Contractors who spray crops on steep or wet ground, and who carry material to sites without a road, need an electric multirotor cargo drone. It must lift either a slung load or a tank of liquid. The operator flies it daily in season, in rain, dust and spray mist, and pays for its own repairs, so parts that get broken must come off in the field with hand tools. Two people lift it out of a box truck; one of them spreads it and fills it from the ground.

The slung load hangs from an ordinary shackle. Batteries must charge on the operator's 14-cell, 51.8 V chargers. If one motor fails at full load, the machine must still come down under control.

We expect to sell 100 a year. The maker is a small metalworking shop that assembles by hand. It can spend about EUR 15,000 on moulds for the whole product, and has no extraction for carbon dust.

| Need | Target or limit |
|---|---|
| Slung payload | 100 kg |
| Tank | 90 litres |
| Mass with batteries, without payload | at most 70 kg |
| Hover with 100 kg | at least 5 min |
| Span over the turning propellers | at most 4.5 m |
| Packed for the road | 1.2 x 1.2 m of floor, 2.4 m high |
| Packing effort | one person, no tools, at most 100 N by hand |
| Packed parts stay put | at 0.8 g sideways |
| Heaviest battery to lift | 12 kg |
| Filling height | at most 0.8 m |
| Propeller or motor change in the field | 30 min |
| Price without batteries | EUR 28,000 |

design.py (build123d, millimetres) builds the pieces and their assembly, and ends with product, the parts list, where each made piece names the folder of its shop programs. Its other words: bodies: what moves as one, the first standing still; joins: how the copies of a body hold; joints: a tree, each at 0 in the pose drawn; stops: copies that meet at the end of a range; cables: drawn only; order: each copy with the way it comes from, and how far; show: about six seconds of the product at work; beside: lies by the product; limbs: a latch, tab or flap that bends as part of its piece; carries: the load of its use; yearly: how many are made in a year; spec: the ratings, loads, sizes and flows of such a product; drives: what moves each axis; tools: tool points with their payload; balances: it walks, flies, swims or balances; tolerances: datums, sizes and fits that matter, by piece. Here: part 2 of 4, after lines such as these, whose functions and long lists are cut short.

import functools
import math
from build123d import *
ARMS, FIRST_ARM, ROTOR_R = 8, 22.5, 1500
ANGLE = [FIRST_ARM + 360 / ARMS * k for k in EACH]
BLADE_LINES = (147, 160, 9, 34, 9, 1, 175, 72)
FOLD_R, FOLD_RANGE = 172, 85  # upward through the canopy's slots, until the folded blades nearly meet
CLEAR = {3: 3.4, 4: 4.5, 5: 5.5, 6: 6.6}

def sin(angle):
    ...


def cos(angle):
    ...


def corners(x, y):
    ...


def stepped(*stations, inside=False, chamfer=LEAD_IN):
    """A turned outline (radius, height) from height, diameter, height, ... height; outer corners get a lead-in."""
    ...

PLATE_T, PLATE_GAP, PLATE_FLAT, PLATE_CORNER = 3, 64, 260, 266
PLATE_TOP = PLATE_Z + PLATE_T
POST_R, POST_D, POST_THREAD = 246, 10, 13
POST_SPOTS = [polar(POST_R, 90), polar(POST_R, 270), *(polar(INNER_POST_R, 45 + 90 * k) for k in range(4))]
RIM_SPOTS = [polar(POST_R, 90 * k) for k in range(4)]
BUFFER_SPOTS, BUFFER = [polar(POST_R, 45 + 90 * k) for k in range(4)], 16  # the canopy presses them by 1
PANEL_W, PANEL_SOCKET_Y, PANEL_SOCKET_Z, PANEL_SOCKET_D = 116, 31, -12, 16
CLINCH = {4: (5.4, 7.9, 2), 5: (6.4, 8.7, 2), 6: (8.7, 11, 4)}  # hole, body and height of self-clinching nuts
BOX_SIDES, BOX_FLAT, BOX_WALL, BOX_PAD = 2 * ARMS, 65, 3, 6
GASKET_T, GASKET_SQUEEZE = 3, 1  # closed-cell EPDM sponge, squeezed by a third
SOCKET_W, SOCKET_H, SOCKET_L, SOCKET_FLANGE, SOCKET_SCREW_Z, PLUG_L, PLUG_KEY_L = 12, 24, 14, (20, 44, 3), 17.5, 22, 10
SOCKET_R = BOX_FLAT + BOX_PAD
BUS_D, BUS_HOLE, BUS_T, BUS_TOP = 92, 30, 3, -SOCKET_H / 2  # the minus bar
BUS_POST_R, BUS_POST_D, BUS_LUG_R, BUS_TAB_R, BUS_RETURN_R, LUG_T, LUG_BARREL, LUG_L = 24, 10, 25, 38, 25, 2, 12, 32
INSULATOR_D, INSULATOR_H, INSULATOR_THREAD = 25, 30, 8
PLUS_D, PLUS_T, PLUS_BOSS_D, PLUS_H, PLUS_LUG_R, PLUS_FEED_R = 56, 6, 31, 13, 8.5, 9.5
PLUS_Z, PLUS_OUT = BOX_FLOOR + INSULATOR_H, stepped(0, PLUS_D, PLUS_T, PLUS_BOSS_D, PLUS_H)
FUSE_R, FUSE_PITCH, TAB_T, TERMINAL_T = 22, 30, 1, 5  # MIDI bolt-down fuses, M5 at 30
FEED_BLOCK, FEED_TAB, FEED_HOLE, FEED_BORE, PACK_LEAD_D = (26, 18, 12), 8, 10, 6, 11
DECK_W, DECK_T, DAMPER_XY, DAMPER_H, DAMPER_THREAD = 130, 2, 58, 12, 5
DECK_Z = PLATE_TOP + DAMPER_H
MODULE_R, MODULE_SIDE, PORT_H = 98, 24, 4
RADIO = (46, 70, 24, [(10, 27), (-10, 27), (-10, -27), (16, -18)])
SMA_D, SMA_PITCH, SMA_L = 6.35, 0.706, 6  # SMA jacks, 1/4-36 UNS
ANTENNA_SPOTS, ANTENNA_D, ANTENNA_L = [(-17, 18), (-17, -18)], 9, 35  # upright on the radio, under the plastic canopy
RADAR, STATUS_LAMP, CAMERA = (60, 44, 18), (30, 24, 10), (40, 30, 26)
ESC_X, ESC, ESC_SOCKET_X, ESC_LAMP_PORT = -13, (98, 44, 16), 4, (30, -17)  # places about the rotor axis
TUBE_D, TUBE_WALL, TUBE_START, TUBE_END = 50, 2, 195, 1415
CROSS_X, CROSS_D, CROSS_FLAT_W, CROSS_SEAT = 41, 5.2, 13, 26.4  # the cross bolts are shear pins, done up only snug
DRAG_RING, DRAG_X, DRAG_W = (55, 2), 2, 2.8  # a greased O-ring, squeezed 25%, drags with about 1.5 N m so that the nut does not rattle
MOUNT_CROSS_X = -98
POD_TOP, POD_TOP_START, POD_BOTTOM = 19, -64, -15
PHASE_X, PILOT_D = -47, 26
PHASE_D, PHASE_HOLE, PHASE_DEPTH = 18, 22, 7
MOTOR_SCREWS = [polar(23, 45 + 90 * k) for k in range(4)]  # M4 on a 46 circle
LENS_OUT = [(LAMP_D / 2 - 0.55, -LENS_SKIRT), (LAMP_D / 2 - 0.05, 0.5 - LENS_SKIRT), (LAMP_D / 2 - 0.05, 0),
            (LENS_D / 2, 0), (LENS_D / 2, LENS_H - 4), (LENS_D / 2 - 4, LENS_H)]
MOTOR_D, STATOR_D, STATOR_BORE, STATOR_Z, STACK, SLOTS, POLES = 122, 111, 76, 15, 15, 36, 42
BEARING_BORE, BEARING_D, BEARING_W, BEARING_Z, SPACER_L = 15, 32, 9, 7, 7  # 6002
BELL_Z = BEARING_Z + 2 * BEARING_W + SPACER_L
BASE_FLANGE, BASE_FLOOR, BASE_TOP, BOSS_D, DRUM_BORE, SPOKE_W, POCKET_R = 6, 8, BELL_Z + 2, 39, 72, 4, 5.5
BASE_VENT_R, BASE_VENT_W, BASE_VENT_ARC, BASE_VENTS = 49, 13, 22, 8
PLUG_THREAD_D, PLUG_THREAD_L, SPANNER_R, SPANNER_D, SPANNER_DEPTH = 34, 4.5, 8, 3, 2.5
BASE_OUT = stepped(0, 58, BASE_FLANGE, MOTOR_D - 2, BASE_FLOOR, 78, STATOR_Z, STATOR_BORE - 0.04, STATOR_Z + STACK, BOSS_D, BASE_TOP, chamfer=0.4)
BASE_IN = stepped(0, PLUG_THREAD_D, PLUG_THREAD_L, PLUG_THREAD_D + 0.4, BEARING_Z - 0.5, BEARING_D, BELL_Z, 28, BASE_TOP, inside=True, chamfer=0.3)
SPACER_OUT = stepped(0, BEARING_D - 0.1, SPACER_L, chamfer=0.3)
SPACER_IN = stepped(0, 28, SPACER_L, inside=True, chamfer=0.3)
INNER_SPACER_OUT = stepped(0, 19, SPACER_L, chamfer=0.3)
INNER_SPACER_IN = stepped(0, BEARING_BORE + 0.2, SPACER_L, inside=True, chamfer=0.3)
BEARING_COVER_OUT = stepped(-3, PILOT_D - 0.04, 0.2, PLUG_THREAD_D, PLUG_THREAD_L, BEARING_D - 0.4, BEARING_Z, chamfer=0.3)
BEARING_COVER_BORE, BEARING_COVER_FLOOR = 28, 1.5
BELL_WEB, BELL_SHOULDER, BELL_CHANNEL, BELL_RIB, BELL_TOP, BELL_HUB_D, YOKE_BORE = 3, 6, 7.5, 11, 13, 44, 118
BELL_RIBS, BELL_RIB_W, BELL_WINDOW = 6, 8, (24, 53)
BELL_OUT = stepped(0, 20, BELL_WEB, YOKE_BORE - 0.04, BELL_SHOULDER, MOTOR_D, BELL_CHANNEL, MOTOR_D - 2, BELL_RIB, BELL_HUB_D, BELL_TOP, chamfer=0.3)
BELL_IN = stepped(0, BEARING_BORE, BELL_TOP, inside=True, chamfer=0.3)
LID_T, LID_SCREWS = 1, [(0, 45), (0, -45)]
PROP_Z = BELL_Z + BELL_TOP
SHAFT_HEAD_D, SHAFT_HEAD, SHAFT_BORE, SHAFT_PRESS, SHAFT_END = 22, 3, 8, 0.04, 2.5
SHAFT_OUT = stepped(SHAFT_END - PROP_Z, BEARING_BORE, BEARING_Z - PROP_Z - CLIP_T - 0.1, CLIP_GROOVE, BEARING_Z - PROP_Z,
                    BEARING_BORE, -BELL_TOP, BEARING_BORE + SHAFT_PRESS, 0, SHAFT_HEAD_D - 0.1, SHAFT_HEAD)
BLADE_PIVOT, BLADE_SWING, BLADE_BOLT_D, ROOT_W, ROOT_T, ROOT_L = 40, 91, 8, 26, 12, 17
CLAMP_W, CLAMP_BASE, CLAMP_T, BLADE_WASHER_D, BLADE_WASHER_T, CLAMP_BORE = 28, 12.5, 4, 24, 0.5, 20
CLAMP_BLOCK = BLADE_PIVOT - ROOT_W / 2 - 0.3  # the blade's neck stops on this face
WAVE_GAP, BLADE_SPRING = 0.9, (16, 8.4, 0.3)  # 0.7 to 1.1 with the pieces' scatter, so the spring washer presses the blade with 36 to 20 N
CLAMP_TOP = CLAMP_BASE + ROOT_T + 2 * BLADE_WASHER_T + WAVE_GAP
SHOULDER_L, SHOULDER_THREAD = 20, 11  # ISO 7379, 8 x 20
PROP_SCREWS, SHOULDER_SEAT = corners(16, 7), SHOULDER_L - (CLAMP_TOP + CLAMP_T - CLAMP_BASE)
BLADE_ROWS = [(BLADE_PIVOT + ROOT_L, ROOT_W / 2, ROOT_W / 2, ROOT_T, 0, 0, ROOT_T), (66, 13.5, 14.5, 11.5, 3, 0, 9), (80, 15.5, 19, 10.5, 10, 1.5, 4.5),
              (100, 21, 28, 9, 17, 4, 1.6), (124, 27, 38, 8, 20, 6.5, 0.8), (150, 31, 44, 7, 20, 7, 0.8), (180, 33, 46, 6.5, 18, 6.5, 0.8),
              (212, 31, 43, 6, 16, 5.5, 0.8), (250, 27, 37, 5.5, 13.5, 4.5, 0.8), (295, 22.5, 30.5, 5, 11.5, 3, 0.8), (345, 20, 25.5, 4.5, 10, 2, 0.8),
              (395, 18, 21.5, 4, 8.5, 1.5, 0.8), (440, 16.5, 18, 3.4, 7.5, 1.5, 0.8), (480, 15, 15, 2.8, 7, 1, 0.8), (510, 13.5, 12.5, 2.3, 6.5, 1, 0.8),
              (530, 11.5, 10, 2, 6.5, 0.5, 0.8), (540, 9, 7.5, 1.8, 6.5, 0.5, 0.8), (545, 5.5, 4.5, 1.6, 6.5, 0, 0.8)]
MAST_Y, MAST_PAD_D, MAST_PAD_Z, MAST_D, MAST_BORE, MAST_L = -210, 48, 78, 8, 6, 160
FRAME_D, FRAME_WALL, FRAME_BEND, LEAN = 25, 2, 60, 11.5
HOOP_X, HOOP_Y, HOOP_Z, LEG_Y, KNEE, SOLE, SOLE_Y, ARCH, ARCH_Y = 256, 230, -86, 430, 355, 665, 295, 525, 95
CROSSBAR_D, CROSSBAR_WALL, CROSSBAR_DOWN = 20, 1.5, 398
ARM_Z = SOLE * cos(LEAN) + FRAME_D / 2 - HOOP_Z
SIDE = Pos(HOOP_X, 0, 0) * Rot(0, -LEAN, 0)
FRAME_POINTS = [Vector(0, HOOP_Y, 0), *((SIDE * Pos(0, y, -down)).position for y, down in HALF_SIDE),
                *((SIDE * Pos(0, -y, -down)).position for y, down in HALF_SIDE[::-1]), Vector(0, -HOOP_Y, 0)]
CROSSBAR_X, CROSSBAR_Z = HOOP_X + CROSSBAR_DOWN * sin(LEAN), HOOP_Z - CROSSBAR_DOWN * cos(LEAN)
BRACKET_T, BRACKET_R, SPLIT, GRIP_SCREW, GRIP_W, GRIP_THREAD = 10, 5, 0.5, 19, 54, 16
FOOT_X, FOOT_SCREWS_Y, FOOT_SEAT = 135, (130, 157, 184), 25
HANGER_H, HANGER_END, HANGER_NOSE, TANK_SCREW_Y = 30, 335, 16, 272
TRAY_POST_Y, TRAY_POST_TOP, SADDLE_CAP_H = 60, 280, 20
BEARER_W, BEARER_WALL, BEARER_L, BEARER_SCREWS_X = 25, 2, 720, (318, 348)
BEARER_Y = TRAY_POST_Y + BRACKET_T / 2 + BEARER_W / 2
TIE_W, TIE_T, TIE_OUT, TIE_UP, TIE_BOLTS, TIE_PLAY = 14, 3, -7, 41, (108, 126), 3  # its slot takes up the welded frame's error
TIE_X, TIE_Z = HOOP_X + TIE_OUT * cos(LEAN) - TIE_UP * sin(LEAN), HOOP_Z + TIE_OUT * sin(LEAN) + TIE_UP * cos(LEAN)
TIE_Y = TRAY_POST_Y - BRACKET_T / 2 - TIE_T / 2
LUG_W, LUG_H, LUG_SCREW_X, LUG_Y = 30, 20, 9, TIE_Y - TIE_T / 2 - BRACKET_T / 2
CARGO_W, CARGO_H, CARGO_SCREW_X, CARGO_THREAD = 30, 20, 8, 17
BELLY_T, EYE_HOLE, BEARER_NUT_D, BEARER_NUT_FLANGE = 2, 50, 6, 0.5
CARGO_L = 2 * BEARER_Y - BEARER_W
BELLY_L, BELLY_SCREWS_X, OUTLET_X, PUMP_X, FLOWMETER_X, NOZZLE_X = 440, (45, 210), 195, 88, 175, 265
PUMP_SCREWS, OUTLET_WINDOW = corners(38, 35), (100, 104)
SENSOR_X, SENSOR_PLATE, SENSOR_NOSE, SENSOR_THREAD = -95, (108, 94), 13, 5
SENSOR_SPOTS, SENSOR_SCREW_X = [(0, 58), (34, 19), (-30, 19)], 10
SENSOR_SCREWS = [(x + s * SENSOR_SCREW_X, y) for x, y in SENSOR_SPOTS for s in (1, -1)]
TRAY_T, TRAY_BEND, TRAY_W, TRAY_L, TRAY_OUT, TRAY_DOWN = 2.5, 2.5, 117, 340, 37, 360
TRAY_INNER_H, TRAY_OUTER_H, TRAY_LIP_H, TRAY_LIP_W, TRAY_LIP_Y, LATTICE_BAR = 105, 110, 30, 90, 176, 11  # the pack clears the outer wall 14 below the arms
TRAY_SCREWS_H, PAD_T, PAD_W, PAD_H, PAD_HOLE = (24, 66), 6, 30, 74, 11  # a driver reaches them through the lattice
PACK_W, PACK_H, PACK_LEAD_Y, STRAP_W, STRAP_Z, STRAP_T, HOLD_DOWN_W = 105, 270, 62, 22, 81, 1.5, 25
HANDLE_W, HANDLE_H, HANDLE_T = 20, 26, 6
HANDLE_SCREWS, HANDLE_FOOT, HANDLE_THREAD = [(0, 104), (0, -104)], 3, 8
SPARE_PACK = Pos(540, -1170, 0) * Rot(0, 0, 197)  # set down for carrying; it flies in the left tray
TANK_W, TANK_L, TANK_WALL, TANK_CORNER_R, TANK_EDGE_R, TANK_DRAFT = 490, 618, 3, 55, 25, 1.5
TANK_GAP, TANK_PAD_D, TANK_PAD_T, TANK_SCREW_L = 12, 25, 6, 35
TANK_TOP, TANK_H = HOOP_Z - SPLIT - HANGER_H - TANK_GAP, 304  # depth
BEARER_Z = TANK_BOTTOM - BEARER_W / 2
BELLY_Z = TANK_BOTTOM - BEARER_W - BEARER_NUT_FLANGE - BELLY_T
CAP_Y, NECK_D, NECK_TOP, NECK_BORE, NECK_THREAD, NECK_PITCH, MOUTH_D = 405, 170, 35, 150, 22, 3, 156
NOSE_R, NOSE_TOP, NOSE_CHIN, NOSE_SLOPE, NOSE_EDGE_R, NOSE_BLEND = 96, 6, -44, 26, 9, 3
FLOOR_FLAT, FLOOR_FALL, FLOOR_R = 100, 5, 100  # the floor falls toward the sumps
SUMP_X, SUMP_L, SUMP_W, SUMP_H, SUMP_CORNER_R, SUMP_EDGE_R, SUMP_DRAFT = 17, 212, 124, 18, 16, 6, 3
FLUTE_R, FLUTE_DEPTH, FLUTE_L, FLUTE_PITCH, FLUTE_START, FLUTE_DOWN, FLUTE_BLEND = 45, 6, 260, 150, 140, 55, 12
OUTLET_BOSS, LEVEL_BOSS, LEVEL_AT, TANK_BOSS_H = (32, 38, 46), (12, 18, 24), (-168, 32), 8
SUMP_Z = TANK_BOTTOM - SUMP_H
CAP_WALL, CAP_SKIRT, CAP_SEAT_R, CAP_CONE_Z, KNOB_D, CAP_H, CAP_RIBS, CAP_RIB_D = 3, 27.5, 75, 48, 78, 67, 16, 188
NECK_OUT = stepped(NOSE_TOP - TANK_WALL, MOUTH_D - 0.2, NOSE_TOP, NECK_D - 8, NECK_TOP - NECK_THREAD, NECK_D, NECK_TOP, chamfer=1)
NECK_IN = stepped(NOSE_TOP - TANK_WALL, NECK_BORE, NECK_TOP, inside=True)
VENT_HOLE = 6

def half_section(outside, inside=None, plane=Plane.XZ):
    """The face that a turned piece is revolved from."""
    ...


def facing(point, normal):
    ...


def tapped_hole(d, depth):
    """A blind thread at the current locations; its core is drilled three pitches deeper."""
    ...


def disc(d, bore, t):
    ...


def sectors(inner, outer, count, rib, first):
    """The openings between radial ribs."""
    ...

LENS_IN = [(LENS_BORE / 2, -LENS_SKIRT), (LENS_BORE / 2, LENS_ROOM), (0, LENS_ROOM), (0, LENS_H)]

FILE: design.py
def make_lamp_lens():
    with BuildPart() as lens:
        revolve(half_section(LENS_OUT, LENS_IN), Axis.Z)
    return lens.part


# ================================================================ motor
def base_pockets():
    return sectors(BOSS_D / 2 + 0.2, DRUM_BORE / 2, len(MOTOR_SCREWS), SPOKE_W, 0)


def base_vents():
    with BuildSketch() as vents:
        with BuildLine(mode=Mode.PRIVATE):
            arc = CenterArc((0, 0), BASE_VENT_R, -BASE_VENT_ARC / 2, BASE_VENT_ARC)
        with PolarLocations(0, BASE_VENTS):
            SlotArc(arc, BASE_VENT_W)
    return vents.sketch


def make_motor_base():  # M34 x 1 for the bearing cover
    with BuildPart() as base:
        revolve(half_section(BASE_OUT, BASE_IN), Axis.Z)
        extrude(Pos(0, 0, BASE_FLOOR) * base_pockets(), BASE_TOP, mode=Mode.SUBTRACT)
        extrude(base_vents(), BASE_TOP, both=True, mode=Mode.SUBTRACT)
        with Locations(*MOTOR_SCREWS):
            Hole(4 / 2)  # M4
    return base.part


def make_bearing_spacer():
    with BuildPart() as spacer:
        revolve(half_section(SPACER_OUT, SPACER_IN), Axis.Z)
    return spacer.part


def make_shaft_spacer():
    with BuildPart() as spacer:
        revolve(half_section(INNER_SPACER_OUT, INNER_SPACER_IN), Axis.Z)
    return spacer.part


BEARING_COVER_IN = [(0, BEARING_COVER_OUT[0][1]), (0, BEARING_COVER_FLOOR), (BEARING_COVER_BORE / 2, BEARING_COVER_FLOOR), (BEARING_COVER_BORE / 2, BEARING_Z)]


def make_bearing_cover():
    with BuildPart() as cover:
        revolve(half_section(BEARING_COVER_OUT, BEARING_COVER_IN), Axis.Z)
        with Locations(*(facing((s * SPANNER_R, 0, BEARING_COVER_OUT[0][1]), (0, 0, -1)) for s in (1, -1))):
            Hole(SPANNER_D / 2, SPANNER_DEPTH)  # for a pin spanner
    return cover.part


def make_motor_shaft():
    with BuildPart() as shaft:
        revolve(half_section(SHAFT_OUT), Axis.Z)
        Hole(SHAFT_BORE / 2)
    return shaft.part


def bell_windows():
    return sectors(*BELL_WINDOW, BELL_RIBS, BELL_RIB_W, 90)


def bell_channels():
    return sectors(BELL_WINDOW[0], MOTOR_D / 2 + 15, BELL_RIBS, BELL_RIB_W, 90)


def make_rotor_bell():  # its ribs fan air out under the cooling cover
    with BuildPart() as bell:
        revolve(half_section(BELL_OUT, BELL_IN), Axis.Z)
        extrude(Pos(0, 0, BELL_CHANNEL) * bell_channels(), BELL_TOP, mode=Mode.SUBTRACT)
        extrude(bell_windows(), BELL_CHANNEL, mode=Mode.SUBTRACT)
        with Locations(*PROP_SCREWS, *LID_SCREWS):
            Hole(4 / 2)  # M4
    return bell.part


def make_cooling_cover():
    with BuildPart() as cover:
        Cylinder(MOTOR_D / 2 - 1, LID_T, align=(Align.CENTER, Align.CENTER, Align.MIN))
        Hole(BELL_HUB_D / 2 + 0.2)
        with Locations(*LID_SCREWS):
            Hole(CLEAR[4] / 2)
    return cover.part


# ================================================================ propeller
def clamp_outline():
    with BuildSketch() as outline:
        SlotCenterToCenter(2 * BLADE_PIVOT, CLAMP_W)
    return outline.sketch


def make_propeller_hub():
    with BuildPart() as hub:
        extrude(clamp_outline(), CLAMP_BASE)
        Box(2 * CLAMP_BLOCK, CLAMP_W, CLAMP_TOP, align=(Align.CENTER, Align.CENTER, Align.MIN))
        Hole(CLAMP_BORE / 2)
        with Locations(facing((0, 0, 0), (0, 0, -1))):
            Hole(SHAFT_HEAD_D / 2, SHAFT_HEAD + 0.3)
        with Locations(*PROP_SCREWS):
            Hole(CLEAR[4] / 2)
        with Locations((BLADE_PIVOT, 0, CLAMP_BASE), (-BLADE_PIVOT, 0, CLAMP_BASE)):
            Hole(6 / 2)  # M6
            Hole(BLADE_BOLT_D / 2, SHOULDER_SEAT)
    return hub.part


def make_clamp_plate():
    with BuildPart() as plate:
        extrude(clamp_outline(), CLAMP_T)
        with Locations(*PROP_SCREWS):
            Hole(CLEAR[4] / 2)
        with PolarLocations(BLADE_PIVOT, 2):
            Hole(BLADE_BOLT_D / 2)
    return plate.part


def make_blade_washer():
    return disc(BLADE_WASHER_D, BLADE_BOLT_D + 0.3, BLADE_WASHER_T)


def aerofoil(row, side):
    """Control points from the leading to the trailing edge: side 1 the back, -1 the face."""
    r, lead, trail, thick, angle, camber, edge = row
    points = []
    for along, bulge, arch in ((0, 0, 0), (0.02, 0.55, 0.1), (0.35, 0.8, 1.7), (0.75, 0.35, 1.2), (1, 0, 0)):
        y = lead - along * (lead + trail)
        z = y * math.tan(math.radians(angle)) + arch * camber + side * (edge / 2 + bulge * (thick - edge))
        points.append((r - BLADE_PIVOT, y, z))
    return points


def make_blade_ccw():  # bought in balanced pairs; the solid root runs into the aerofoil without a step
    with BuildPart() as blade:
        sections = []
        for row in BLADE_ROWS:
            back, face = aerofoil(row, 1), aerofoil(row, -1)
            with BuildLine(mode=Mode.PRIVATE) as section:
                Bezier(*back)
                Line(back[-1], face[-1])
                Bezier(*face[::-1])
                Line(face[0], back[0])
            sections.append(Face(section.wire()))
        loft(sections)
        with BuildSketch():
            Circle(ROOT_W / 2)
            Rectangle(ROOT_L, ROOT_W, align=(Align.MIN, Align.CENTER))
        extrude(amount=ROOT_T / 2, both=True)
        Hole((BLADE_BOLT_D + 0.1) / 2)
    return blade.part


def make_blade_cw():
    with BuildPart() as blade:
        add(mirror(make_blade_ccw(), Plane.XZ, mode=Mode.PRIVATE))
    return blade.part


# ================================================================ landing frame
def make_frame_half():
    with BuildPart() as half:
        with BuildLine() as path:
            FilletPolyline(*FRAME_POINTS, radius=FRAME_BEND)
        with BuildSketch(Plane(FRAME_POINTS[0], z_dir=(1, 0, 0))):
            Circle(FRAME_D / 2)
            Circle(FRAME_D / 2 - FRAME_WALL, mode=Mode.SUBTRACT)
        sweep(path=path.wire())
    return half.part


CROSSBAR_END = CROSSBAR_X - 7  # within the cope, which cuts the whole end to shape


def make_crossbar():
    with BuildPart() as bar:
        with BuildSketch(Plane.YZ):
            Circle(CROSSBAR_D / 2)
            Circle(CROSSBAR_D / 2 - CROSSBAR_WALL, mode=Mode.SUBTRACT)
        extrude(amount=CROSSBAR_END, both=True)
        with Locations(*(Pos(s * CROSSBAR_X, 0, 0) * Rot(0, -s * LEAN, 0) for s in (1, -1))):
            Hole(FRAME_D / 2)
    return bar.part


def bracket_outline(points, rounded, windows=()):
    """A flat bracket whose half seat for the frame's tube lies at its origin."""
    with BuildSketch() as outline:
        Polygon(*points, align=None)
        fillet([v for v in outline.vertices() if any(math.dist((v.X, v.Y), points[k]) < 0.01 for k in rounded)], BRACKET_R)
        Circle(FRAME_D / 2, mode=Mode.SUBTRACT)
        for x, y, d in windows:
            with Locations((x, y)):
                Circle(d / 2, mode=Mode.SUBTRACT)
    return outline.sketch


def grip_holes(height, way):
    return [facing((s * GRIP_SCREW, height, 0), (0, way, 0)) for s in (1, -1)]


FOOT_TOP = -PLATE_TOP - HOOP_Z


def make_leg_foot():
    heel, toe, w = FOOT_SCREWS_Y[0] - HOOP_Y - 10, FOOT_SCREWS_Y[-1] - HOOP_Y + 10, GRIP_W / 2
    points = [(-w - 8, SPLIT), (w, SPLIT), (w, FOOT_SEAT), (-w - 3, FOOT_SEAT), (toe, FOOT_TOP), (heel, FOOT_TOP), (heel, FOOT_TOP - 22)]
    with BuildPart() as foot:
        extrude(bracket_outline(points, (0, 3, 6)), BRACKET_T / 2, both=True)
        with Locations(*grip_holes(FOOT_SEAT, 1)):
            Hole(CLEAR[5] / 2, FOOT_SEAT)
        with Locations(*(facing((y - HOOP_Y, FOOT_TOP, 0), (0, 1, 0)) for y in FOOT_SCREWS_Y)):
            tapped_hole(5, POST_THREAD)
    return foot.part


def make_tank_hanger():
    end, w, low = HANGER_END - HOOP_Y, GRIP_W / 2, -SPLIT - HANGER_H
    points = [(-w, low), (end, low), (end, low + HANGER_NOSE), (w + 6, low + HANGER_NOSE), (w, -SPLIT), (-w, -SPLIT)]
    with BuildPart() as hanger:
        extrude(bracket_outline(points, (0, 1, 2, 3)), BRACKET_T / 2, both=True)
        with Locations(*grip_holes(-SPLIT, 1)):
            tapped_hole(5, GRIP_THREAD + 1)
        with Locations(facing((TANK_SCREW_Y - HOOP_Y, 0, 0), (0, 1, 0))):
            Hole(5 / 2)  # M5
    return hanger.part


TRAY_POST_BEARER = [((x - HOOP_X) * cos(LEAN) + (BEARER_Z - HOOP_Z) * sin(LEAN),
                     ARCH - (x - HOOP_X) * sin(LEAN) + (BEARER_Z - HOOP_Z) * cos(LEAN)) for x in BEARER_SCREWS_X]
TRAY_POST_SCREWS, TRAY_POST_HEAD = [ARCH - TRAY_DOWN + h for h in TRAY_SCREWS_H], 20


def make_tray_post():
    w, top, back = GRIP_W / 2, ARCH - TRAY_POST_TOP, TRAY_OUT - TRAY_POST_HEAD
    points = [(-w, SPLIT), (w, SPLIT), (w, 24), (17, 34), (17, 120), (TRAY_OUT, 155), (TRAY_OUT, top), (back, top),
              (back, 177), (-23, 173), (-23, 145), (-17, 120), (-17, 34), (-w, 24)]
    with BuildPart() as post:
        extrude(bracket_outline(points, range(2, 14), [(0, y, 14) for y in (42, 64, 86)]), BRACKET_T / 2, both=True)
        with Locations(*((TIE_OUT, y) for y in TIE_BOLTS)):
            Hole(CLEAR[5] / 2)
        with Locations(*TRAY_POST_BEARER):
            Hole(6 / 2)  # M6
        with Locations(*grip_holes(SPLIT, -1)):
            tapped_hole(5, GRIP_THREAD)
        with Locations(*(facing((TRAY_OUT, y, 0), (1, 0, 0)) for y in TRAY_POST_SCREWS)):
            tapped_hole(5, POST_THREAD)
    return post.part


def make_saddle_cap():
    w, low = GRIP_W / 2, -SPLIT - SADDLE_CAP_H
    with BuildPart() as cap:
        extrude(bracket_outline([(-w, low), (w, low), (w, -SPLIT), (-w, -SPLIT)], ()), BRACKET_T / 2, both=True)
        with Locations(*grip_holes(0, 1)):
            Hole(CLEAR[5] / 2)
    return cap.part


def make_tie():
    low, high, eye = *TIE_BOLTS, ARCH + TIE_UP
    with BuildPart() as tie:
        with BuildSketch():
            SlotCenterPoint((0, (low - TIE_PLAY + eye) / 2), (0, eye), TIE_W)
            SlotCenterPoint((0, (low + high) / 2), (0, high + TIE_PLAY), CLEAR[5], mode=Mode.SUBTRACT)
        extrude(amount=TIE_T / 2, both=True)
        with Locations((0, eye)):
            Hole(CLEAR[6] / 2)
    return tie.part


LUG_EYE = (0, TIE_Z + PLATE_TOP)


def make_tie_lug():
    with BuildPart() as lug:
        with BuildSketch() as outline:
            Rectangle(LUG_W, LUG_H, align=(Align.CENTER, Align.MAX))
            fillet(outline.vertices().group_by(Axis.Y)[0], 3)
        extrude(amount=BRACKET_T / 2, both=True)
        with Locations(LUG_EYE):
            Hole(6 / 2)  # M6
        with Locations(*(facing((s * LUG_SCREW_X, 0, 0), (0, 1, 0)) for s in (1, -1))):
            tapped_hole(5, POST_THREAD)
    return lug.part


BEARER_NUTS = [s * x for x in (*BELLY_SCREWS_X, NOZZLE_X) for s in (1, -1)] + [FLOWMETER_X]
CARGO_SCREW_Z, BEARER_INSIDE = (CARGO_H - BEARER_W) / 2, BEARER_WALL - BEARER_W / 2
BEARER_HOLES = [(s * x, 0, 6, 11) for s in (1, -1) for x in BEARER_SCREWS_X] + [(s * CARGO_SCREW_X, CARGO_SCREW_Z, 5, 9.5) for s in (1, -1)]


def make_bearer():
    with BuildPart() as bearer:
        with BuildSketch(Plane.YZ):
            Rectangle(BEARER_W, BEARER_W)
            Rectangle(BEARER_W - 2 * BEARER_WALL, BEARER_W - 2 * BEARER_WALL, mode=Mode.SUBTRACT)
        extrude(amount=BEARER_L / 2, both=True)
        for x, z, d, head in BEARER_HOLES:  # the head passes the outer wall and bears on the inner one
            with Locations(facing((x, BEARER_W / 2, z), (0, 1, 0))):
                Hole(CLEAR[d] / 2)
                Hole(head / 2, BEARER_WALL)
        with Locations(*(facing((x, 0, -BEARER_W / 2), (0, 0, -1)) for x in BEARER_NUTS)):
            Hole(BEARER_NUT_D / 2, BEARER_WALL)
    return bearer.part


def make_cargo_bar():
    with BuildPart() as bar:
        Box(CARGO_W, CARGO_L, CARGO_H)
        Hole(10 / 2)  # M10, for a DIN 580 eye bolt
        with Locations(facing((CARGO_W / 2, 0, 0), (1, 0, 0))):
            Hole(5 / 2, CARGO_W / 2)  # M5: a set screw keeps a spinning load from undoing the eye
        with Locations(*(facing((x, y, 0), (0, y, 0)) for x, y in corners(CARGO_SCREW_X, CARGO_L / 2))):
            tapped_hole(5, CARGO_THREAD)
    return bar.part


BELLY_PUMP_SCREWS = [(s * PUMP_X + x, y) for s in (1, -1) for x, y in PUMP_SCREWS]
BELLY_SCREWS = [spot for x in BELLY_SCREWS_X for spot in corners(x, BEARER_Y)]


def make_belly_plate():
    with BuildPart() as plate:
        with BuildSketch():
            RectangleRounded(BELLY_L, 2 * BEARER_Y + BEARER_W, 8)
            with PolarLocations(OUTLET_X, 2):
                RectangleRounded(*OUTLET_WINDOW, 12, mode=Mode.SUBTRACT)
            with PolarLocations(PUMP_X, 2):
                RectangleRounded(80, 48, 12, mode=Mode.SUBTRACT)
        extrude(amount=BELLY_T)
        Hole(EYE_HOLE / 2)
        with Locations(*BELLY_SCREWS, *corners(FLOWMETER_X, BEARER_Y)[::2]):
            Hole(CLEAR[4] / 2)
        with Locations(*BELLY_PUMP_SCREWS):
            Hole(CLINCH[4][0] / 2)
    return plate.part


def make_sensor_plate():  # welded under the front crossbar
    with BuildPart() as plate:
        with BuildSketch(), Locations((0, -SENSOR_NOSE)):
            RectangleRounded(*SENSOR_PLATE, 8, align=(Align.CENTER, Align.MIN))
        extrude(amount=BELLY_T)
        with Locations(*SENSOR_SCREWS):
            Hole(CLEAR[3] / 2)
    return plate.part


def lattice(width):
    """The windows of two cross-braced bays along y, centred on the origin."""
    bay = TRAY_L / 2 - 6
    with BuildSketch() as windows:
        for middle in (bay / 2, -bay / 2):
            frame = [(x, middle + y) for x, y in corners(width / 2 + LATTICE_BAR / 2, bay / 2)]
            for a, b in zip(frame, frame[1:] + frame[:1]):
                triangle = Polygon(a, b, (0, middle), align=None, mode=Mode.PRIVATE)
                add(offset(triangle, -LATTICE_BAR / 2, kind=Kind.INTERSECTION, mode=Mode.PRIVATE))
        fillet(windows.vertices(), 3)
    return windows.sketch


TRAY_FLOOR_WINDOWS, TRAY_WALL_WINDOWS, TRAY_WALL_MIDDLE = 84, 83, 57
TRAY_SLOTS, TRAY_SLOT_SIZE, TRAY_SLOT_MIDDLE = (-122, 0, 122), (56, 70), 46


def make_battery_tray():  # the inner wall is at -x
    outer = TRAY_BEND + TRAY_T
    with BuildPart() as tray:
        for plane, width, depth, highs in ((Plane.XZ, TRAY_W, TRAY_L, (TRAY_INNER_H, TRAY_OUTER_H)),
                                           (Plane.YZ, 2 * TRAY_LIP_Y, TRAY_LIP_W, (TRAY_LIP_H, TRAY_LIP_H))):
            with BuildSketch(plane):
                RectangleRounded(width, 400, outer, align=(Align.CENTER, Align.MIN))
                with Locations((0, TRAY_T)):
                    RectangleRounded(width - 2 * TRAY_T, 400, TRAY_BEND, align=(Align.CENTER, Align.MIN), mode=Mode.SUBTRACT)
                for side, high in zip((Align.MAX, Align.MIN), highs):
                    with Locations((0, high)):
                        Rectangle(width, 400, align=(side, Align.MIN), mode=Mode.SUBTRACT)
            extrude(amount=depth / 2, both=True)
        extrude(lattice(TRAY_FLOOR_WINDOWS), TRAY_T, both=True, mode=Mode.SUBTRACT)
        wall = Plane((TRAY_W / 2, 0, TRAY_WALL_MIDDLE), x_dir=(0, 0, 1), z_dir=(-1, 0, 0))
        extrude(wall * lattice(TRAY_WALL_WINDOWS), TRAY_T, both=True, mode=Mode.SUBTRACT)
        with BuildSketch(Plane.YZ.offset(-TRAY_W / 2)):
            with Locations(*((y, TRAY_SLOT_MIDDLE) for y in TRAY_SLOTS)):
                RectangleRounded(*TRAY_SLOT_SIZE[::-1], 10)
            with Locations(*((s * TRAY_POST_Y, h) for s in (1, -1) for h in TRAY_SCREWS_H)):
                Circle(CLEAR[5] / 2)
        extrude(amount=TRAY_T, mode=Mode.SUBTRACT)
    return tray.part


PAD_Z = sum(TRAY_SCREWS_H) / 2


def make_tray_pad():
    with BuildPart() as pad:
        with BuildSketch():
            RectangleRounded(PAD_W, PAD_H, 5)
        extrude(amount=PAD_T)
        with Locations(*((0, h - PAD_Z) for h in TRAY_SCREWS_H)):
            Hole(PAD_HOLE / 2)
    return pad.part


# ================================================================ tank
def tank_spine(inset):
    with BuildPart() as spine:
        with BuildSketch(Plane.XY.offset(NOSE_TOP - inset)):
            SlotCenterToCenter(2 * CAP_Y, 2 * (NOSE_R - inset), rotation=90)
        extrude(amount=-200)
        for s in (1, -1):
            chin = Plane((0, s * (CAP_Y + NOSE_R), NOSE_CHIN), x_dir=(1, 0, 0), z_dir=(0, -s * sin(NOSE_SLOPE), cos(NOSE_SLOPE)))
            split(bisect_by=chin.offset(inset))
        chins = [face for face in spine.faces().filter_by(GeomType.PLANE) if -0.99 < face.normal_at().Z < -0.5]
        fillet([e for face in chins for e in face.edges() if abs(e.center().Y) > CAP_Y], NOSE_EDGE_R - inset)
        fillet(spine.edges().group_by(Axis.Z)[-1], NOSE_EDGE_R - inset)
    return spine.part


def tank_sump(inset):
    narrower = inset + SUMP_H * math.tan(math.radians(SUMP_DRAFT))
    with BuildPart() as sump:
        with BuildSketch(Plane.XY.offset(inset - TANK_H - SUMP_H)), Locations((SUMP_X + SUMP_L / 2, 0)):
            RectangleRounded(SUMP_L - 2 * narrower, SUMP_W - 2 * narrower, SUMP_CORNER_R - inset)
        extrude(amount=SUMP_H + TANK_EDGE_R, taper=-SUMP_DRAFT)
        fillet(sump.edges().group_by(Axis.Z)[0], SUMP_EDGE_R - inset)
    return sump.part

def flute_places():
    """Where each stiffening flute begins: x runs along it, z points out of the tank. None lies across the way of air or liquid."""
    side, places = FLUTE_DOWN * math.tan(math.radians(TANK_DRAFT)), []
    floor = (FLUTE_START - FLOOR_FLAT) * math.tan(math.radians(FLOOR_FALL)) - TANK_H
    for across in (-FLUTE_PITCH, 0, FLUTE_PITCH):
        places += [Plane((FLUTE_START, across, 0), (1, 0, 0), (0, 0, 1)),
                   Plane((TANK_W / 2 - side, across, -FLUTE_DOWN), (-sin(TANK_DRAFT), 0, -cos(TANK_DRAFT)), (cos(TANK_DRAFT), 0, -sin(TANK_DRAFT))),
                   Plane((across * 2 / 3, FLUTE_START, floor), (0, cos(FLOOR_FALL), sin(FLOOR_FALL)), (0, sin(FLOOR_FALL), -cos(FLOOR_FALL)))]
        if across:
            places.append(Plane((across, TANK_L / 2 - side, -FLUTE_DOWN), (0, -sin(TANK_DRAFT), -cos(TANK_DRAFT)), (0, cos(TANK_DRAFT), -sin(TANK_DRAFT))))
    return [Rot(0, 0, turn) * place.location * Pos(0, 0, FLUTE_R - FLUTE_DEPTH) for place in places for turn in (0, 180)]


def flute(inset):
    with BuildPart() as part:
        with BuildSketch(Plane.XZ):
            SlotCenterPoint((FLUTE_L / 2, 0), (0, 0), 2 * (FLUTE_R + inset))
            split(bisect_by=Plane.ZX)
        revolve(axis=Axis.X)
    return part.part


def border(faces):
    edges = [edge for face in faces for edge in face.edges()]
    return [edge for edge in edges if edges.count(edge) == 1]


def tank_body(inset=0.0):
    """The tank as a solid, its roof at the origin; inset by the wall, it is the room inside."""
    with BuildPart() as body:
        with BuildSketch(Plane.XY.offset(-inset).reverse()):
            RectangleRounded(TANK_W - 2 * inset, TANK_L - 2 * inset, TANK_CORNER_R - inset)
        extrude(amount=TANK_H - 2 * inset, taper=TANK_DRAFT)
        with BuildSketch(Plane.YZ) as keel:
            rise = (TANK_L - FLOOR_FLAT) * math.tan(math.radians(FLOOR_FALL))
            half = [(FLOOR_FLAT, inset - TANK_H), (TANK_L, inset + rise - TANK_H), (TANK_L, 0)]
            Polygon(*half, *((-y, z) for y, z in half[::-1]), align=None)
            fillet(keel.vertices().group_by(Axis.Y)[0], FLOOR_R - inset)
        extrude(amount=TANK_W, both=True, mode=Mode.INTERSECT)
        fillet(border([face for face in body.faces() if abs(face.normal_at().Z) > 0.9]), TANK_EDGE_R - inset)
        for parts in ([tank_spine(inset)], [Rot(0, 0, turn) * tank_sump(inset) for turn in (0, 180)]):
            block = body.part
            add(parts)
            fillet(new_edges(block, *parts, combined=body.part), NOSE_BLEND + inset)
        with Locations(*flute_places()):
            add(flute(inset), mode=Mode.SUBTRACT)
        fillet(border([face for face in body.faces() if math.isclose(face.radius or 0, FLUTE_R + inset)]), FLUTE_BLEND - inset)
    return body.part


def make_tank():
    with BuildPart() as tank:
        add(tank_body())
        add(tank_body(TANK_WALL), mode=Mode.SUBTRACT)
        with Locations((0, CAP_Y, NOSE_TOP), (0, -CAP_Y, NOSE_TOP)):
            Hole(MOUTH_D / 2, 2 * TANK_WALL)
        with Locations(*(facing((s * OUTLET_X, 0, -TANK_H - SUMP_H), (0, 0, -1)) for s in (1, -1))):
            Hole(OUTLET_BOSS[1] / 2, 2 * TANK_WALL)
        with Locations(facing((*LEVEL_AT, -TANK_H - SUMP_H), (0, 0, -1))):
            Hole(LEVEL_BOSS[1] / 2, 2 * TANK_WALL)
    return tank.part


def make_filler_neck():  # threaded 170 x 3, spin-welded into the tank
    with BuildPart() as neck:
        revolve(half_section(NECK_OUT, NECK_IN), Axis.Z)
    return neck.part


CAP_OUTSIDE = [(NECK_D / 2 + CAP_WALL - 0.2, 0), (NECK_D / 2 + CAP_WALL - 0.5, CAP_SKIRT + CAP_WALL), (CAP_SEAT_R + 1, CAP_SKIRT + CAP_WALL),
               (KNOB_D / 2 + 1, CAP_CONE_Z), (KNOB_D / 2, CAP_H), (0, CAP_H)]
CAP_INSIDE = [(NECK_D / 2, 0), (NECK_D / 2, CAP_SKIRT), (CAP_SEAT_R, CAP_SKIRT), (KNOB_D / 2 + 1 - CAP_WALL, CAP_CONE_Z - 2),
              (KNOB_D / 2 - CAP_WALL, CAP_H - CAP_WALL), (0, CAP_H - CAP_WALL)]


def make_tank_cap():  # threaded 170 x 3
    r, outside, inside = NECK_D / 2, CAP_OUTSIDE, CAP_INSIDE
    with BuildPart() as cap:
        with BuildSketch(Plane.XZ) as section:
            Polygon(*outside, *inside[::-1], align=None)
            for point, radius in ((outside[1], 2), (outside[3], 3), (outside[4], 6), (inside[3], 5), (inside[4], 3)):
                fillet(section.vertices().sort_by_distance((*point, 0))[0], radius)
        revolve(axis=Axis.Z)
        with BuildSketch(), PolarLocations(r + 1, CAP_RIBS):
            RectangleRounded(CAP_RIB_D / 2 - r - 1, 3, 1, align=(Align.MIN, Align.CENTER))
        extrude(amount=CAP_SKIRT, taper=1)
        Hole(VENT_HOLE / 2)
    return cap.part


def make_cap_gasket():
    return disc(NECK_D + 0.06, NECK_BORE, GASKET_T)


# ================================================================ bought parts
UP, DOWN = (Align.CENTER, Align.CENTER, Align.MIN), (Align.CENTER, Align.CENTER, Align.MAX)
PUSH_FIT = 0.06  # plugs are this much larger than their sockets
FITTING_L, BACK_NUT_T, PACK_PLUG_L = TANK_BOSS_H + TANK_WALL, 6, 26
OUT, IN = (Align.MIN, Align.CENTER, Align.CENTER), (Align.MAX, Align.CENTER, Align.CENTER)
CAP_HEADS = {3: (5.5, 2.5), 4: (7, 3), 5: (8.5, 4), 6: (10, 5)}
BUTTON_HEADS = {3: (5.7, 1.65, 2), 4: (7.6, 2.2, 2.5), 5: (9.5, 2.75, 3), 6: (10.5, 3.3, 4)}


def hex_socket(top, key, depth):
    with BuildPart() as socket:
        with BuildSketch(Plane.XY.offset(top)):
            RegularPolygon(key / 2, 6, major_radius=False)
        extrude(amount=-depth)
    return socket.part


def turned(*stations):
    with BuildPart() as part:
        revolve(half_section(stepped(*stations, chamfer=0.3)), Axis.Z)
    return part.part


@functools.cache
def cap_screw(d, length):
    head, key = CAP_HEADS[d]
    with BuildPart() as screw:
        add(turned(-length, d, 0, head, d))
        add(hex_socket(d, key, 0.55 * d), mode=Mode.SUBTRACT)
    return screw.part


@functools.cache
def button_screw(d, length):
    head, high, key = BUTTON_HEADS[d]
    with BuildPart() as screw:
        revolve(half_section([(d / 2, -length), (d / 2, 0), (head / 2, 0), (head / 2, 0.15 * high), (0.42 * head, 0.55 * high), (0.65 * key, high)]), Axis.Z)
        add(hex_socket(high, key, 0.6 * high), mode=Mode.SUBTRACT)
    return screw.part


def make_terminal_screw():  # its spring washer is captive
    with BuildPart() as screw:
        add(turned(0, 10, 1))
        with Locations((0, 0, 1)):
            add(button_screw(5, 8))
    return screw.part


def make_tapping_screw():
    with BuildPart() as screw:
        revolve(half_section([(0.3, -9.5), (1.45, -7.2), (1.45, 0), (2.75, 0), (2.75, 1.4), (1.8, 2.4)]), Axis.Z)
    return screw.part


def make_pin_screw():  # a spanner reaches its hexagon from the hub's rim
    with BuildPart() as screw:
        add(turned(-20, 6, 0))
        with BuildSketch():
            RegularPolygon(10 / 2, 6, major_radius=False)
        extrude(amount=4)
    return screw.part


def make_lock_nut_m5():
    with BuildPart() as nut:
        with BuildSketch():
            RegularPolygon(4, 6, major_radius=False)
        extrude(amount=4.7)
        Cylinder(3.6, 6.2, align=UP)
        Hole(5 / 2)
    return nut.part


def make_tie_nut():  # its flange bridges the tie's slot
    with BuildPart() as nut:
        with BuildSketch():
            RegularPolygon(4, 6, major_radius=False)
        extrude(amount=4.7)
        add(turned(0, 11.8, 1, 7.2, 7.1))
        Hole(5 / 2)
    return nut.part


def standoff(key, high, d, stud):
    with BuildPart() as part:
        with BuildSketch():
            RegularPolygon(key / 2, 6, major_radius=False)
        extrude(amount=high)
        Cylinder(d / 2, stud, align=DOWN)
        with Locations((0, 0, high)):
            Hole(d / 2, high - 3)
    return part.part


def clinch_nut(d):
    hole, body, high = CLINCH[d]
    with BuildPart() as nut:
        Cylinder(body / 2, high, align=UP)
        Cylinder(hole / 2, 0.9, align=DOWN)
        Hole(d / 2)
    return nut.part


def make_drag_ring():
    with BuildPart() as ring:
        Torus(sum(DRAG_RING) / 2, DRAG_RING[1] / 2)
    return ring.part


def make_canopy_buffer():
    with BuildPart() as buffer:
        Cone(0.42 * BUFFER, BUFFER / 2, BUFFER, align=DOWN)
    return buffer.part


def make_blade_spring():
    d, bore, t = BLADE_SPRING
    end, high = d / 2 + 0.1, WAVE_GAP + 0.2
    with BuildPart() as spring:
        with BuildSketch(Plane.XZ):
            with BuildLine():
                under = ThreePointArc((-end, 0), (0, high - t), (end, 0))
                top = ThreePointArc((-end, t), (0, high), (end, t))
                Line(under @ 0, top @ 0)
                Line(under @ 1, top @ 1)
            make_face()
        extrude(amount=d, both=True)
        add(disc(d, bore, 2 * high), mode=Mode.INTERSECT)
    return spring.part


def make_blade_bolt():
    with BuildPart() as bolt:
        add(turned(-SHOULDER_L - SHOULDER_THREAD, 6, -SHOULDER_L, BLADE_BOLT_D - 0.03, 0, 13, 5.5))
        add(hex_socket(5.5, 4, 3.3), mode=Mode.SUBTRACT)
    return bolt.part


def open_ring(d, bore, t, gap):
    with BuildPart() as ring:
        add(disc(d, bore, t))
        Box(d, gap, t, align=(Align.MIN, Align.CENTER, Align.MIN), mode=Mode.SUBTRACT)
    return ring.part


def make_arm_tube():
    with BuildPart() as tube:
        with BuildSketch(Plane.YZ):
            Circle(TUBE_D / 2)
            Circle(TUBE_D / 2 - TUBE_WALL, mode=Mode.SUBTRACT)
        extrude(amount=TUBE_END - TUBE_START)
        with Locations((FOLD_R + CROSS_X - TUBE_START, 0), (ROTOR_R + MOUNT_CROSS_X - TUBE_START, 0)):
            Hole(CROSS_D / 2)
    return tube.part


def make_stator():
    with BuildPart() as stator:
        with BuildSketch():
            Circle(STATOR_D / 2)
            with PolarLocations(STATOR_D / 2, SLOTS, 180 / SLOTS):
                Rectangle(25, 1.6, mode=Mode.SUBTRACT)
            Circle(STATOR_BORE / 2, mode=Mode.SUBTRACT)
        extrude(amount=STACK)
        with PolarLocations(48.5, SLOTS), Locations((0, 0, STACK / 2)):
            Box(9, 5.6, STACK + 8)  # coils
    return stator.part


def make_magnet_ring():
    with BuildPart() as ring:
        with Locations((0, 0, -4)):
            add(disc(MOTOR_D, YOKE_BORE, BELL_Z + BELL_SHOULDER - STATOR_Z + 4))
        with PolarLocations(STATOR_D / 2 + 0.5, POLES), Locations((0, 0, STACK / 2)):
            Box(3.5, 6.8, STACK + 2, align=(Align.MIN, Align.CENTER, Align.CENTER))
    return ring.part


def module(length, width, high, ports=(), fan=False):
    """A boxed electronic unit, with a keyed plug standing at each port."""
    with BuildPart() as box:
        with BuildSketch():
            RectangleRounded(length, width, 4)
        extrude(amount=high)
        chamfer(box.edges().group_by(Axis.Z)[-1], 1)
        for x, y in ports:
            with Locations((x, y, high)):
                Box(9, 7, PORT_H, align=UP)
        if fan:
            with Locations((0, 0, high)):
                Hole(18, 4)
                Cylinder(7, 4, align=DOWN)
                with PolarLocations(12, 7):
                    Box(11, 1.2, 4, rotation=(0, 0, 25), align=DOWN)
    return box.part


def make_radio():
    with BuildPart() as radio:
        add(module(*RADIO, fan=True))
        with Locations((0, 0, RADIO[2])), Locations(*ANTENNA_SPOTS):
            Cylinder(SMA_D / 2, SMA_L, align=UP)
    return radio.part


def make_antenna():
    with BuildPart() as antenna:
        add(turned(0, ANTENNA_D, SMA_L + 3, ANTENNA_D - 1.5, ANTENNA_L))
        with Locations(facing((0, 0, 0), (0, 0, -1))):
            Hole(SMA_D / 2, SMA_L + 0.5)
    return antenna.part


def plug_key(grip=0.0):
    with BuildPart() as key:
        with BuildSketch(Plane.YZ) as section:
            Rectangle(8 + grip, 19 + grip)
            chamfer(section.vertices().group_by(Axis.Y)[0], 2.5)
        extrude(amount=-PLUG_KEY_L)
    return key.part


def tab(start, end, width, z, t):
    """A flat terminal along x, with a round end about each of its two stations."""
    with BuildPart() as part:
        with BuildSketch(Plane.XY.offset(z)):
            SlotCenterPoint(((start + end) / 2, 0), (end, 0), width)
        extrude(amount=t)
    return part.part


PLUS_TAB_X, MINUS_TAB_X = FUSE_R + FUSE_PITCH - SOCKET_R, BUS_TAB_R - SOCKET_R


def make_arm_socket():
    flange_w, flange_h, flange_t = SOCKET_FLANGE
    with BuildPart() as socket:
        Box(SOCKET_L, SOCKET_W, SOCKET_H, align=OUT)
        Box(flange_t, flange_w, flange_h, align=OUT)
        Box(BOX_PAD + BOX_WALL + 1, SOCKET_W, SOCKET_H, align=IN)
        add(tab(MINUS_TAB_X, -BOX_PAD, 10, BUS_TOP, LUG_T))
        add(tab(PLUS_TAB_X, -BOX_PAD, 11, PLUS_Z + PLUS_T, -TERMINAL_T))
        with Locations((MINUS_TAB_X, 0)):
            Hole(CLEAR[5] / 2)
        with Locations((PLUS_TAB_X, 0, PLUS_Z + PLUS_T)):
            Hole(5 / 2, TERMINAL_T)
        with Locations(*(facing((flange_t, 0, s * SOCKET_SCREW_Z), (1, 0, 0)) for s in (1, -1))):
            Hole(CLEAR[3] / 2)
        with Locations((SOCKET_L, 0)):
            add(plug_key(), mode=Mode.SUBTRACT)
    return socket.part


def make_arm_plug():
    with BuildPart() as plug:
        Box(PLUG_L, SOCKET_W, SOCKET_H, align=OUT)
        fillet(plug.edges().filter_by(Axis.X), 5)
        add(plug_key(PUSH_FIT))
    return plug.part


def make_arm_fuse():
    with BuildPart() as fuse:
        add(tab(0, FUSE_PITCH, 11, 0, TAB_T))
        with Locations((FUSE_PITCH / 2, 0, 1.5)):
            Box(16, 12, 8)
        with Locations((0, 0), (FUSE_PITCH, 0)):
            Hole(CLEAR[5] / 2)
    return fuse.part


FEED_END = PLUS_FEED_R + FEED_TAB + FEED_BLOCK[0]


def make_feed_fuse():
    with BuildPart() as holder:
        add(tab(0, FEED_TAB, FEED_TAB + 2, 0, TAB_T))
        with Locations((FEED_TAB, 0, FEED_BLOCK[2] / 2)):
            Box(*FEED_BLOCK, align=OUT)
        Hole(CLEAR[5] / 2)
    return holder.part


def make_insulator():
    with BuildPart() as insulator:
        add(turned(0, INSULATOR_D, INSULATOR_H, 6, INSULATOR_H + INSULATOR_THREAD))
        with Locations(facing((0, 0, 0), (0, 0, -1))):
            Hole(6 / 2, INSULATOR_THREAD)
    return insulator.part


def cable_lug(d, width, t, barrel, length):
    with BuildPart() as lug:
        add(tab(0, width - 2, width, 0, t))
        with BuildSketch(Plane.YZ.offset(width)), Locations((0, barrel / 2)):
            Circle(barrel / 2 - 0.1)
        extrude(amount=length - width)
        Hole((d + 0.4) / 2)
    return lug.part


POD_SOCKET = Pos(ESC_SOCKET_X, 0, ESC[2] + SOCKET_W / 2) * Rot(0, 0, 180) * Rot(90, 0, 0)


def make_speed_controller():
    with BuildPart() as controller:
        with Locations((ESC_X, 0)):
            add(module(*ESC, [(ESC_LAMP_PORT[0] - ESC_X, ESC_LAMP_PORT[1])]))
        with Locations((PHASE_X, 0, ESC[2])):
            Hole(PHASE_D / 2, PHASE_DEPTH + 0.5)
            Cone(PHASE_D / 2, PHASE_D / 2 + 1, 1, align=DOWN, mode=Mode.SUBTRACT)
        with Locations(POD_SOCKET):
            Box(PLUG_KEY_L + 2, SOCKET_W, SOCKET_H, align=IN)
            add(plug_key(), mode=Mode.SUBTRACT)
    return controller.part


def make_phase_plug():
    with BuildPart() as plug:
        add(turned(POD_BOTTOM + ESC[2] - PHASE_DEPTH - POD_TOP, PHASE_D + PUSH_FIT, 0, PHASE_HOLE + 2, BASE_FLANGE))
    return plug.part


def pack_socket(key):
    with BuildPart() as socket:
        add(turned(-20, PANEL_SOCKET_D, 0, 22, 16))
        with Locations((0, 0, 16)):
            Hole(key / 2, 16)
    return socket.part


def pack_plug(key):
    return turned(-15, key + PUSH_FIT, 0, 20, PACK_PLUG_L)


def make_damper():
    with BuildPart() as damper:
        add(turned(-DAMPER_THREAD, 3, 0, 10, DAMPER_H))
        with Locations((0, 0, DAMPER_H / 2)):
            Torus(4, 3)
        with Locations((0, 0, DAMPER_H)):
            Hole(3 / 2, DAMPER_THREAD)
    return damper.part


def grommet(hole, bore):
    with BuildPart() as ring:
        add(turned(-2, 1.2 * hole, 0, hole, PLATE_T, 1.2 * hole, PLATE_T + 2))
        Hole(bore / 2)
    return ring.part


def make_vent_valve():
    return turned(-12, 4.5, -CAP_WALL - 1.5, VENT_HOLE + 2, -CAP_WALL, VENT_HOLE, 0, 10, 1)


def make_satellite_receiver():
    with BuildPart() as puck:
        revolve(half_section([(6.5, -14), (6.5, 0), (34, 0), (36, 2), (36, 11), (34.5, 14.5), (31, 16)]), Axis.Z)
        with Locations(facing((0, 0, -14), (0, 0, -1))):
            Hole(MAST_D / 2, 14)
    return puck.part


def make_battery():
    with BuildPart() as pack:
        with BuildSketch():
            RectangleRounded(PACK_W, TRAY_L, 6)
        extrude(amount=PACK_H)
        chamfer(pack.edges().group_by(Axis.Z)[-1], 3)
        chamfer(pack.edges().group_by(Axis.Z)[0], 3)
        with Locations((28, 92, PACK_H)):
            Box(26, 76, 3, mode=Mode.SUBTRACT)  # charge display
            with Locations((0, 22, 0)):
                Cylinder(5, 1.5, align=DOWN)  # its button
        with BuildSketch(Plane.XY.offset(PACK_H - 30)):  # the lid's seam
            Rectangle(PACK_W, TRAY_L)
            RectangleRounded(PACK_W - 2, TRAY_L - 2, 5, mode=Mode.SUBTRACT)
        extrude(amount=1, both=True, mode=Mode.SUBTRACT)
        with BuildSketch(*(Plane.XZ.offset(s * TRAY_L / 2) for s in (1, -1))), Locations((0, 125)):  # a sunk panel in each end
            RectangleRounded(PACK_W - 36, 180, 6)
        extrude(amount=1, both=True, mode=Mode.SUBTRACT)
        with Locations((-34, PACK_LEAD_Y, PACK_H), (-34, -PACK_LEAD_Y, PACK_H)):
            Cylinder(10, 8, align=UP)
        with Locations((0, 0, PACK_H)), Locations(*HANDLE_SCREWS):
            Hole(4 / 2, HANDLE_THREAD)
    return pack.part


def make_battery_handle():
    with BuildPart() as handle:
        with BuildSketch(Plane.YZ):
            RectangleRounded(190, 2 * HANDLE_H, 14)
            RectangleRounded(160, 2 * (HANDLE_H - HANDLE_T), 9, mode=Mode.SUBTRACT)
            split(bisect_by=Plane.ZX)
        extrude(amount=HANDLE_W / 2, both=True)
        with Locations(*HANDLE_SCREWS):
            Box(HANDLE_W, HANDLE_W, HANDLE_FOOT, align=UP)
            Hole(CLEAR[4] / 2)
    return handle.part


def strap_loop(width, length):
    with BuildSketch() as loop:
        RectangleRounded(width + 2 * STRAP_T, length + 2 * STRAP_T, STRAP_T + 0.1)
        Rectangle(width, length, mode=Mode.SUBTRACT)
    return loop.sketch


def make_battery_strap():
    with BuildPart() as strap:
        extrude(strap_loop(TRAY_W, TRAY_L), STRAP_W)
    return strap.part


def make_hold_down_strap():  # from the pack's handle, down its inner side and round the top bar of the tray's wall
    wall = -PACK_W / 2 - PAD_T
    top, window = TRAY_INNER_H - TRAY_T, TRAY_SLOT_MIDDLE + TRAY_SLOT_SIZE[0] / 2 - TRAY_T
    grip = PACK_H + HANDLE_H - HANDLE_T / 2
    run = [(wall, top), (-PACK_W / 2, PACK_H - 3), (3 - PACK_W / 2, PACK_H), (-HANDLE_W / 2, grip)]
    back = [(wall - STRAP_T, top), (-PACK_W / 2 - STRAP_T, PACK_H - 2.4), (2.4 - PACK_W / 2, PACK_H + STRAP_T), (-HANDLE_W / 2, grip + STRAP_T)]
    with BuildPart() as strap:
        with BuildSketch(Plane.XZ):
            Polygon(*run, *back[::-1], align=None)
            with Locations((wall - (TRAY_T + STRAP_T) / 2, (top + window) / 2)):
                add(strap_loop(TRAY_T + STRAP_T, top - window))
            with Locations((0, grip)):
                add(strap_loop(HANDLE_W, HANDLE_T))
        extrude(amount=HOLD_DOWN_W / 2, both=True)
    return strap.part


def rivet_nut(d, body, length, flange_d, flange, thread_depth):
    with BuildPart() as nut:
        add(turned(-length, body, 0, flange_d, flange))
        with Locations((0, 0, flange)):
            Hole(d / 2, thread_depth)
    return nut.part


def make_cargo_eye():
    with BuildPart() as eye:
        add(turned(-17, 10, 0, 25, 8))
        with Locations((0, 0, 23)):
            Torus(17.5, 5, rotation=(0, 90, 0))
    return eye.part


PORT_DROP, BARB = 32, 14  # the hose lines below the belly plate
PUMP_PORT = (30, 14, 5.5)  # its lead lies sheltered between belly plate and tank


def barb(point, normal, hose):
    """A hose barb inside the union nut that clamps its hose."""
    with Locations(facing(point, normal)):
        Cylinder(hose / 2 + 2, BARB, align=UP)


def tank_boss(d, hole, flange):
    with BuildPart() as boss:
        add(turned(0, flange, TANK_BOSS_H, hole - 0.2, FITTING_L))
        Hole(d / 2)
    return boss.part


def make_tank_outlet():  # unscrewed, it drains the sump and brings its strainer out
    drop, thimble = SUMP_Z - TANK_BOSS_H - BELLY_Z + PORT_DROP, 40
    with BuildPart() as outlet:
        add(turned(-drop - 10, 20, -6, 42, 0, OUTLET_BOSS[0], FITTING_L, 26, FITTING_L + thimble + 2))
        barb((-8, 0, -drop), (-1, 0, 0), 12)
        with Locations((0, 0, FITTING_L)):
            Hole(12 / 2, drop + FITTING_L + 5)
            with PolarLocations(0, 2, 0, 180):
                Box(26, 13, thimble, align=UP, mode=Mode.SUBTRACT)  # the windows of the mesh
    return outlet.part


def make_tank_screw():
    with BuildPart() as screw:
        add(turned(0, TANK_PAD_D, TANK_PAD_T, 5, TANK_PAD_T + TANK_SCREW_L))
        add(hex_socket(TANK_PAD_T + TANK_SCREW_L, 2.5, 3), mode=Mode.SUBTRACT)
    return screw.part


def back_nut(d, key, t=BACK_NUT_T):
    with BuildPart() as nut:
        with BuildSketch():
            RegularPolygon(key / 2, 6, major_radius=False)
        extrude(amount=t)
        Hole(d / 2)
    return nut.part


def make_pump():  # hangs from its flange, inlet toward +x
    with BuildPart() as pump:
        with BuildSketch():
            RectangleRounded(90, 82, 6)
        extrude(amount=-4)
        with BuildSketch(Plane.YZ.offset(-45)), Locations((0, -PORT_DROP + 2)):
            Circle(27)
        extrude(amount=55)
        with BuildSketch(Plane.YZ.offset(10)), Locations((0, -PORT_DROP + 2)):
            RectangleRounded(58, 58, 10)
        extrude(amount=35)
        barb((45, 0, -PORT_DROP), (1, 0, 0), 12)
        barb((28, 29, -PORT_DROP), (0, 1, 0), 8)
        with Locations(PUMP_PORT[:2]):
            Box(14, 9, 8.5, align=(Align.MAX, Align.CENTER, Align.MIN))
        with Locations(*PUMP_SCREWS):
            Hole(CLEAR[4] / 2)
    return pump.part


def make_flowmeter():
    with BuildPart() as meter:
        Box(26, 24, PORT_DROP + 10, align=DOWN)
        add(turned(0, 4, 10))
        for side in (1, -1):
            barb((side * 13, 0, -PORT_DROP), (side, 0, 0), 8)
    return meter.part


def nozzle_body(*sides):
    drop = PORT_DROP + BELLY_T
    with BuildPart() as nozzle:
        add(turned(-drop - 45, 12, -drop - 35, 26, -drop - 18, 20, 0, 4, 8))
        for side in sides:
            barb((side * 8, 0, -drop), (side, 0, 0), 8)
    return nozzle.part


def sensor(length, width, high):
    with BuildPart() as box:
        add(module(length, width, high))
        with Locations(*(facing((s * SENSOR_SCREW_X, 0, 0), (0, 0, -1)) for s in (1, -1))):
            Hole(3 / 2, SENSOR_THREAD)
    return box.part


def make_camera():  # it looks ahead, and its wide lens takes in the load below
    with BuildPart() as camera:
        add(sensor(*CAMERA))
        with Locations(facing((0, CAMERA[1] / 2, CAMERA[2] / 2), (0, 1, 0))):
            Cylinder(9, 8, align=UP)
    return camera.part


# ================================================================ places
HUB, FLIP = Pos(0, 0, ARM_Z), Rot(180, 0, 0)
ARM = [HUB * Rot(0, 0, a) for a in ANGLE]
ROOT = [p * Pos(FOLD_R, 0, 0) for p in ARM]
MOUNT = [p * Pos(ROTOR_R, 0, 0) for p in ARM]
MOTOR = [p * Pos(0, 0, POD_TOP) for p in MOUNT]
ROTOR = [p * Rot(0, 0, line - a) for p, line, a in zip(MOTOR, BLADE_LINES, ANGLE)]
PROP = [p * Pos(0, 0, PROP_Z) for p in ROTOR]
TURNS = [Rot(0, 0, 0), Rot(0, 0, 180)]
PIVOTS = [[p * turn * Pos(BLADE_PIVOT, 0, CLAMP_BASE) for turn in TURNS] for p in PROP]
HALVES = [HUB * turn for turn in TURNS]
PANELS = [p * Plane.YZ.offset(PLATE_FLAT).location for p in HALVES]
PACK_SOCKETS = [p * Pos(s * PANEL_SOCKET_Y, PANEL_SOCKET_Z, PLATE_T) for p in PANELS for s in (1, -1)]
LUGS = [p * Pos(*spot) for p in HALVES for spot in ((PLUS_LUG_R, 0, PLUS_Z + PLUS_H), (BUS_LUG_R, 0, BUS_TOP))]
POSTS = [HUB * Pos(*spot) for spot in POST_SPOTS + RIM_SPOTS[0::2]]
FEEDS = [p * Rot(0, 0, 90) for p in HALVES]
DRIVER_AT, RADIO_AT, BUS_HUB_AT = (HUB * Pos(x, y, PLATE_TOP) for x, y in ((MODULE_R, 0), (-MODULE_R, 0), (-MODULE_SIDE, MODULE_R)))
POWER_AT = [p * Pos(MODULE_SIDE, MODULE_R, PLATE_TOP) for p in HALVES]
FLIGHT_DECK = HUB * Pos(0, 0, DECK_Z + DECK_T)
MAST = HUB * Pos(0, MAST_Y, MAST_PAD_Z)
GRIPS = [HUB * Plane((x, y, HOOP_Z), x_dir=(0, y, 0), z_dir=(y, 0, 0)).location for x, y in corners(FOOT_X, HOOP_Y)]
SIDES = [p * Pos(0, 0, HOOP_Z) * SIDE for p in HALVES]
SADDLES = [p * Pos(0, s * TRAY_POST_Y, -ARCH) * Rot(90, 0, 0) for p in SIDES for s in (1, -1)]
TIES = [p * Plane((TIE_OUT, s * TIE_Y, -ARCH), x_dir=(-s, 0, 0), z_dir=(0, s, 0)).location for p in SIDES for s in (1, -1)]
TIE_LUGS = [p * Pos(TIE_X, s * LUG_Y, -PLATE_TOP) * Rot(90, 0, 0) for p in HALVES for s in (1, -1)]
TRAYS = [p * Pos(TRAY_OUT + TRAY_W / 2, 0, -TRAY_DOWN) for p in SIDES]
PADS = [p * Plane.YZ.offset(TRAY_T - TRAY_W / 2).location * Pos(s * TRAY_POST_Y, PAD_Z) for p in TRAYS for s in (1, -1)]
PACKS = [TRAYS[0] * Pos(TRAY_T + PAD_T + (PACK_W - TRAY_W) / 2, 0, TRAY_T), SPARE_PACK]
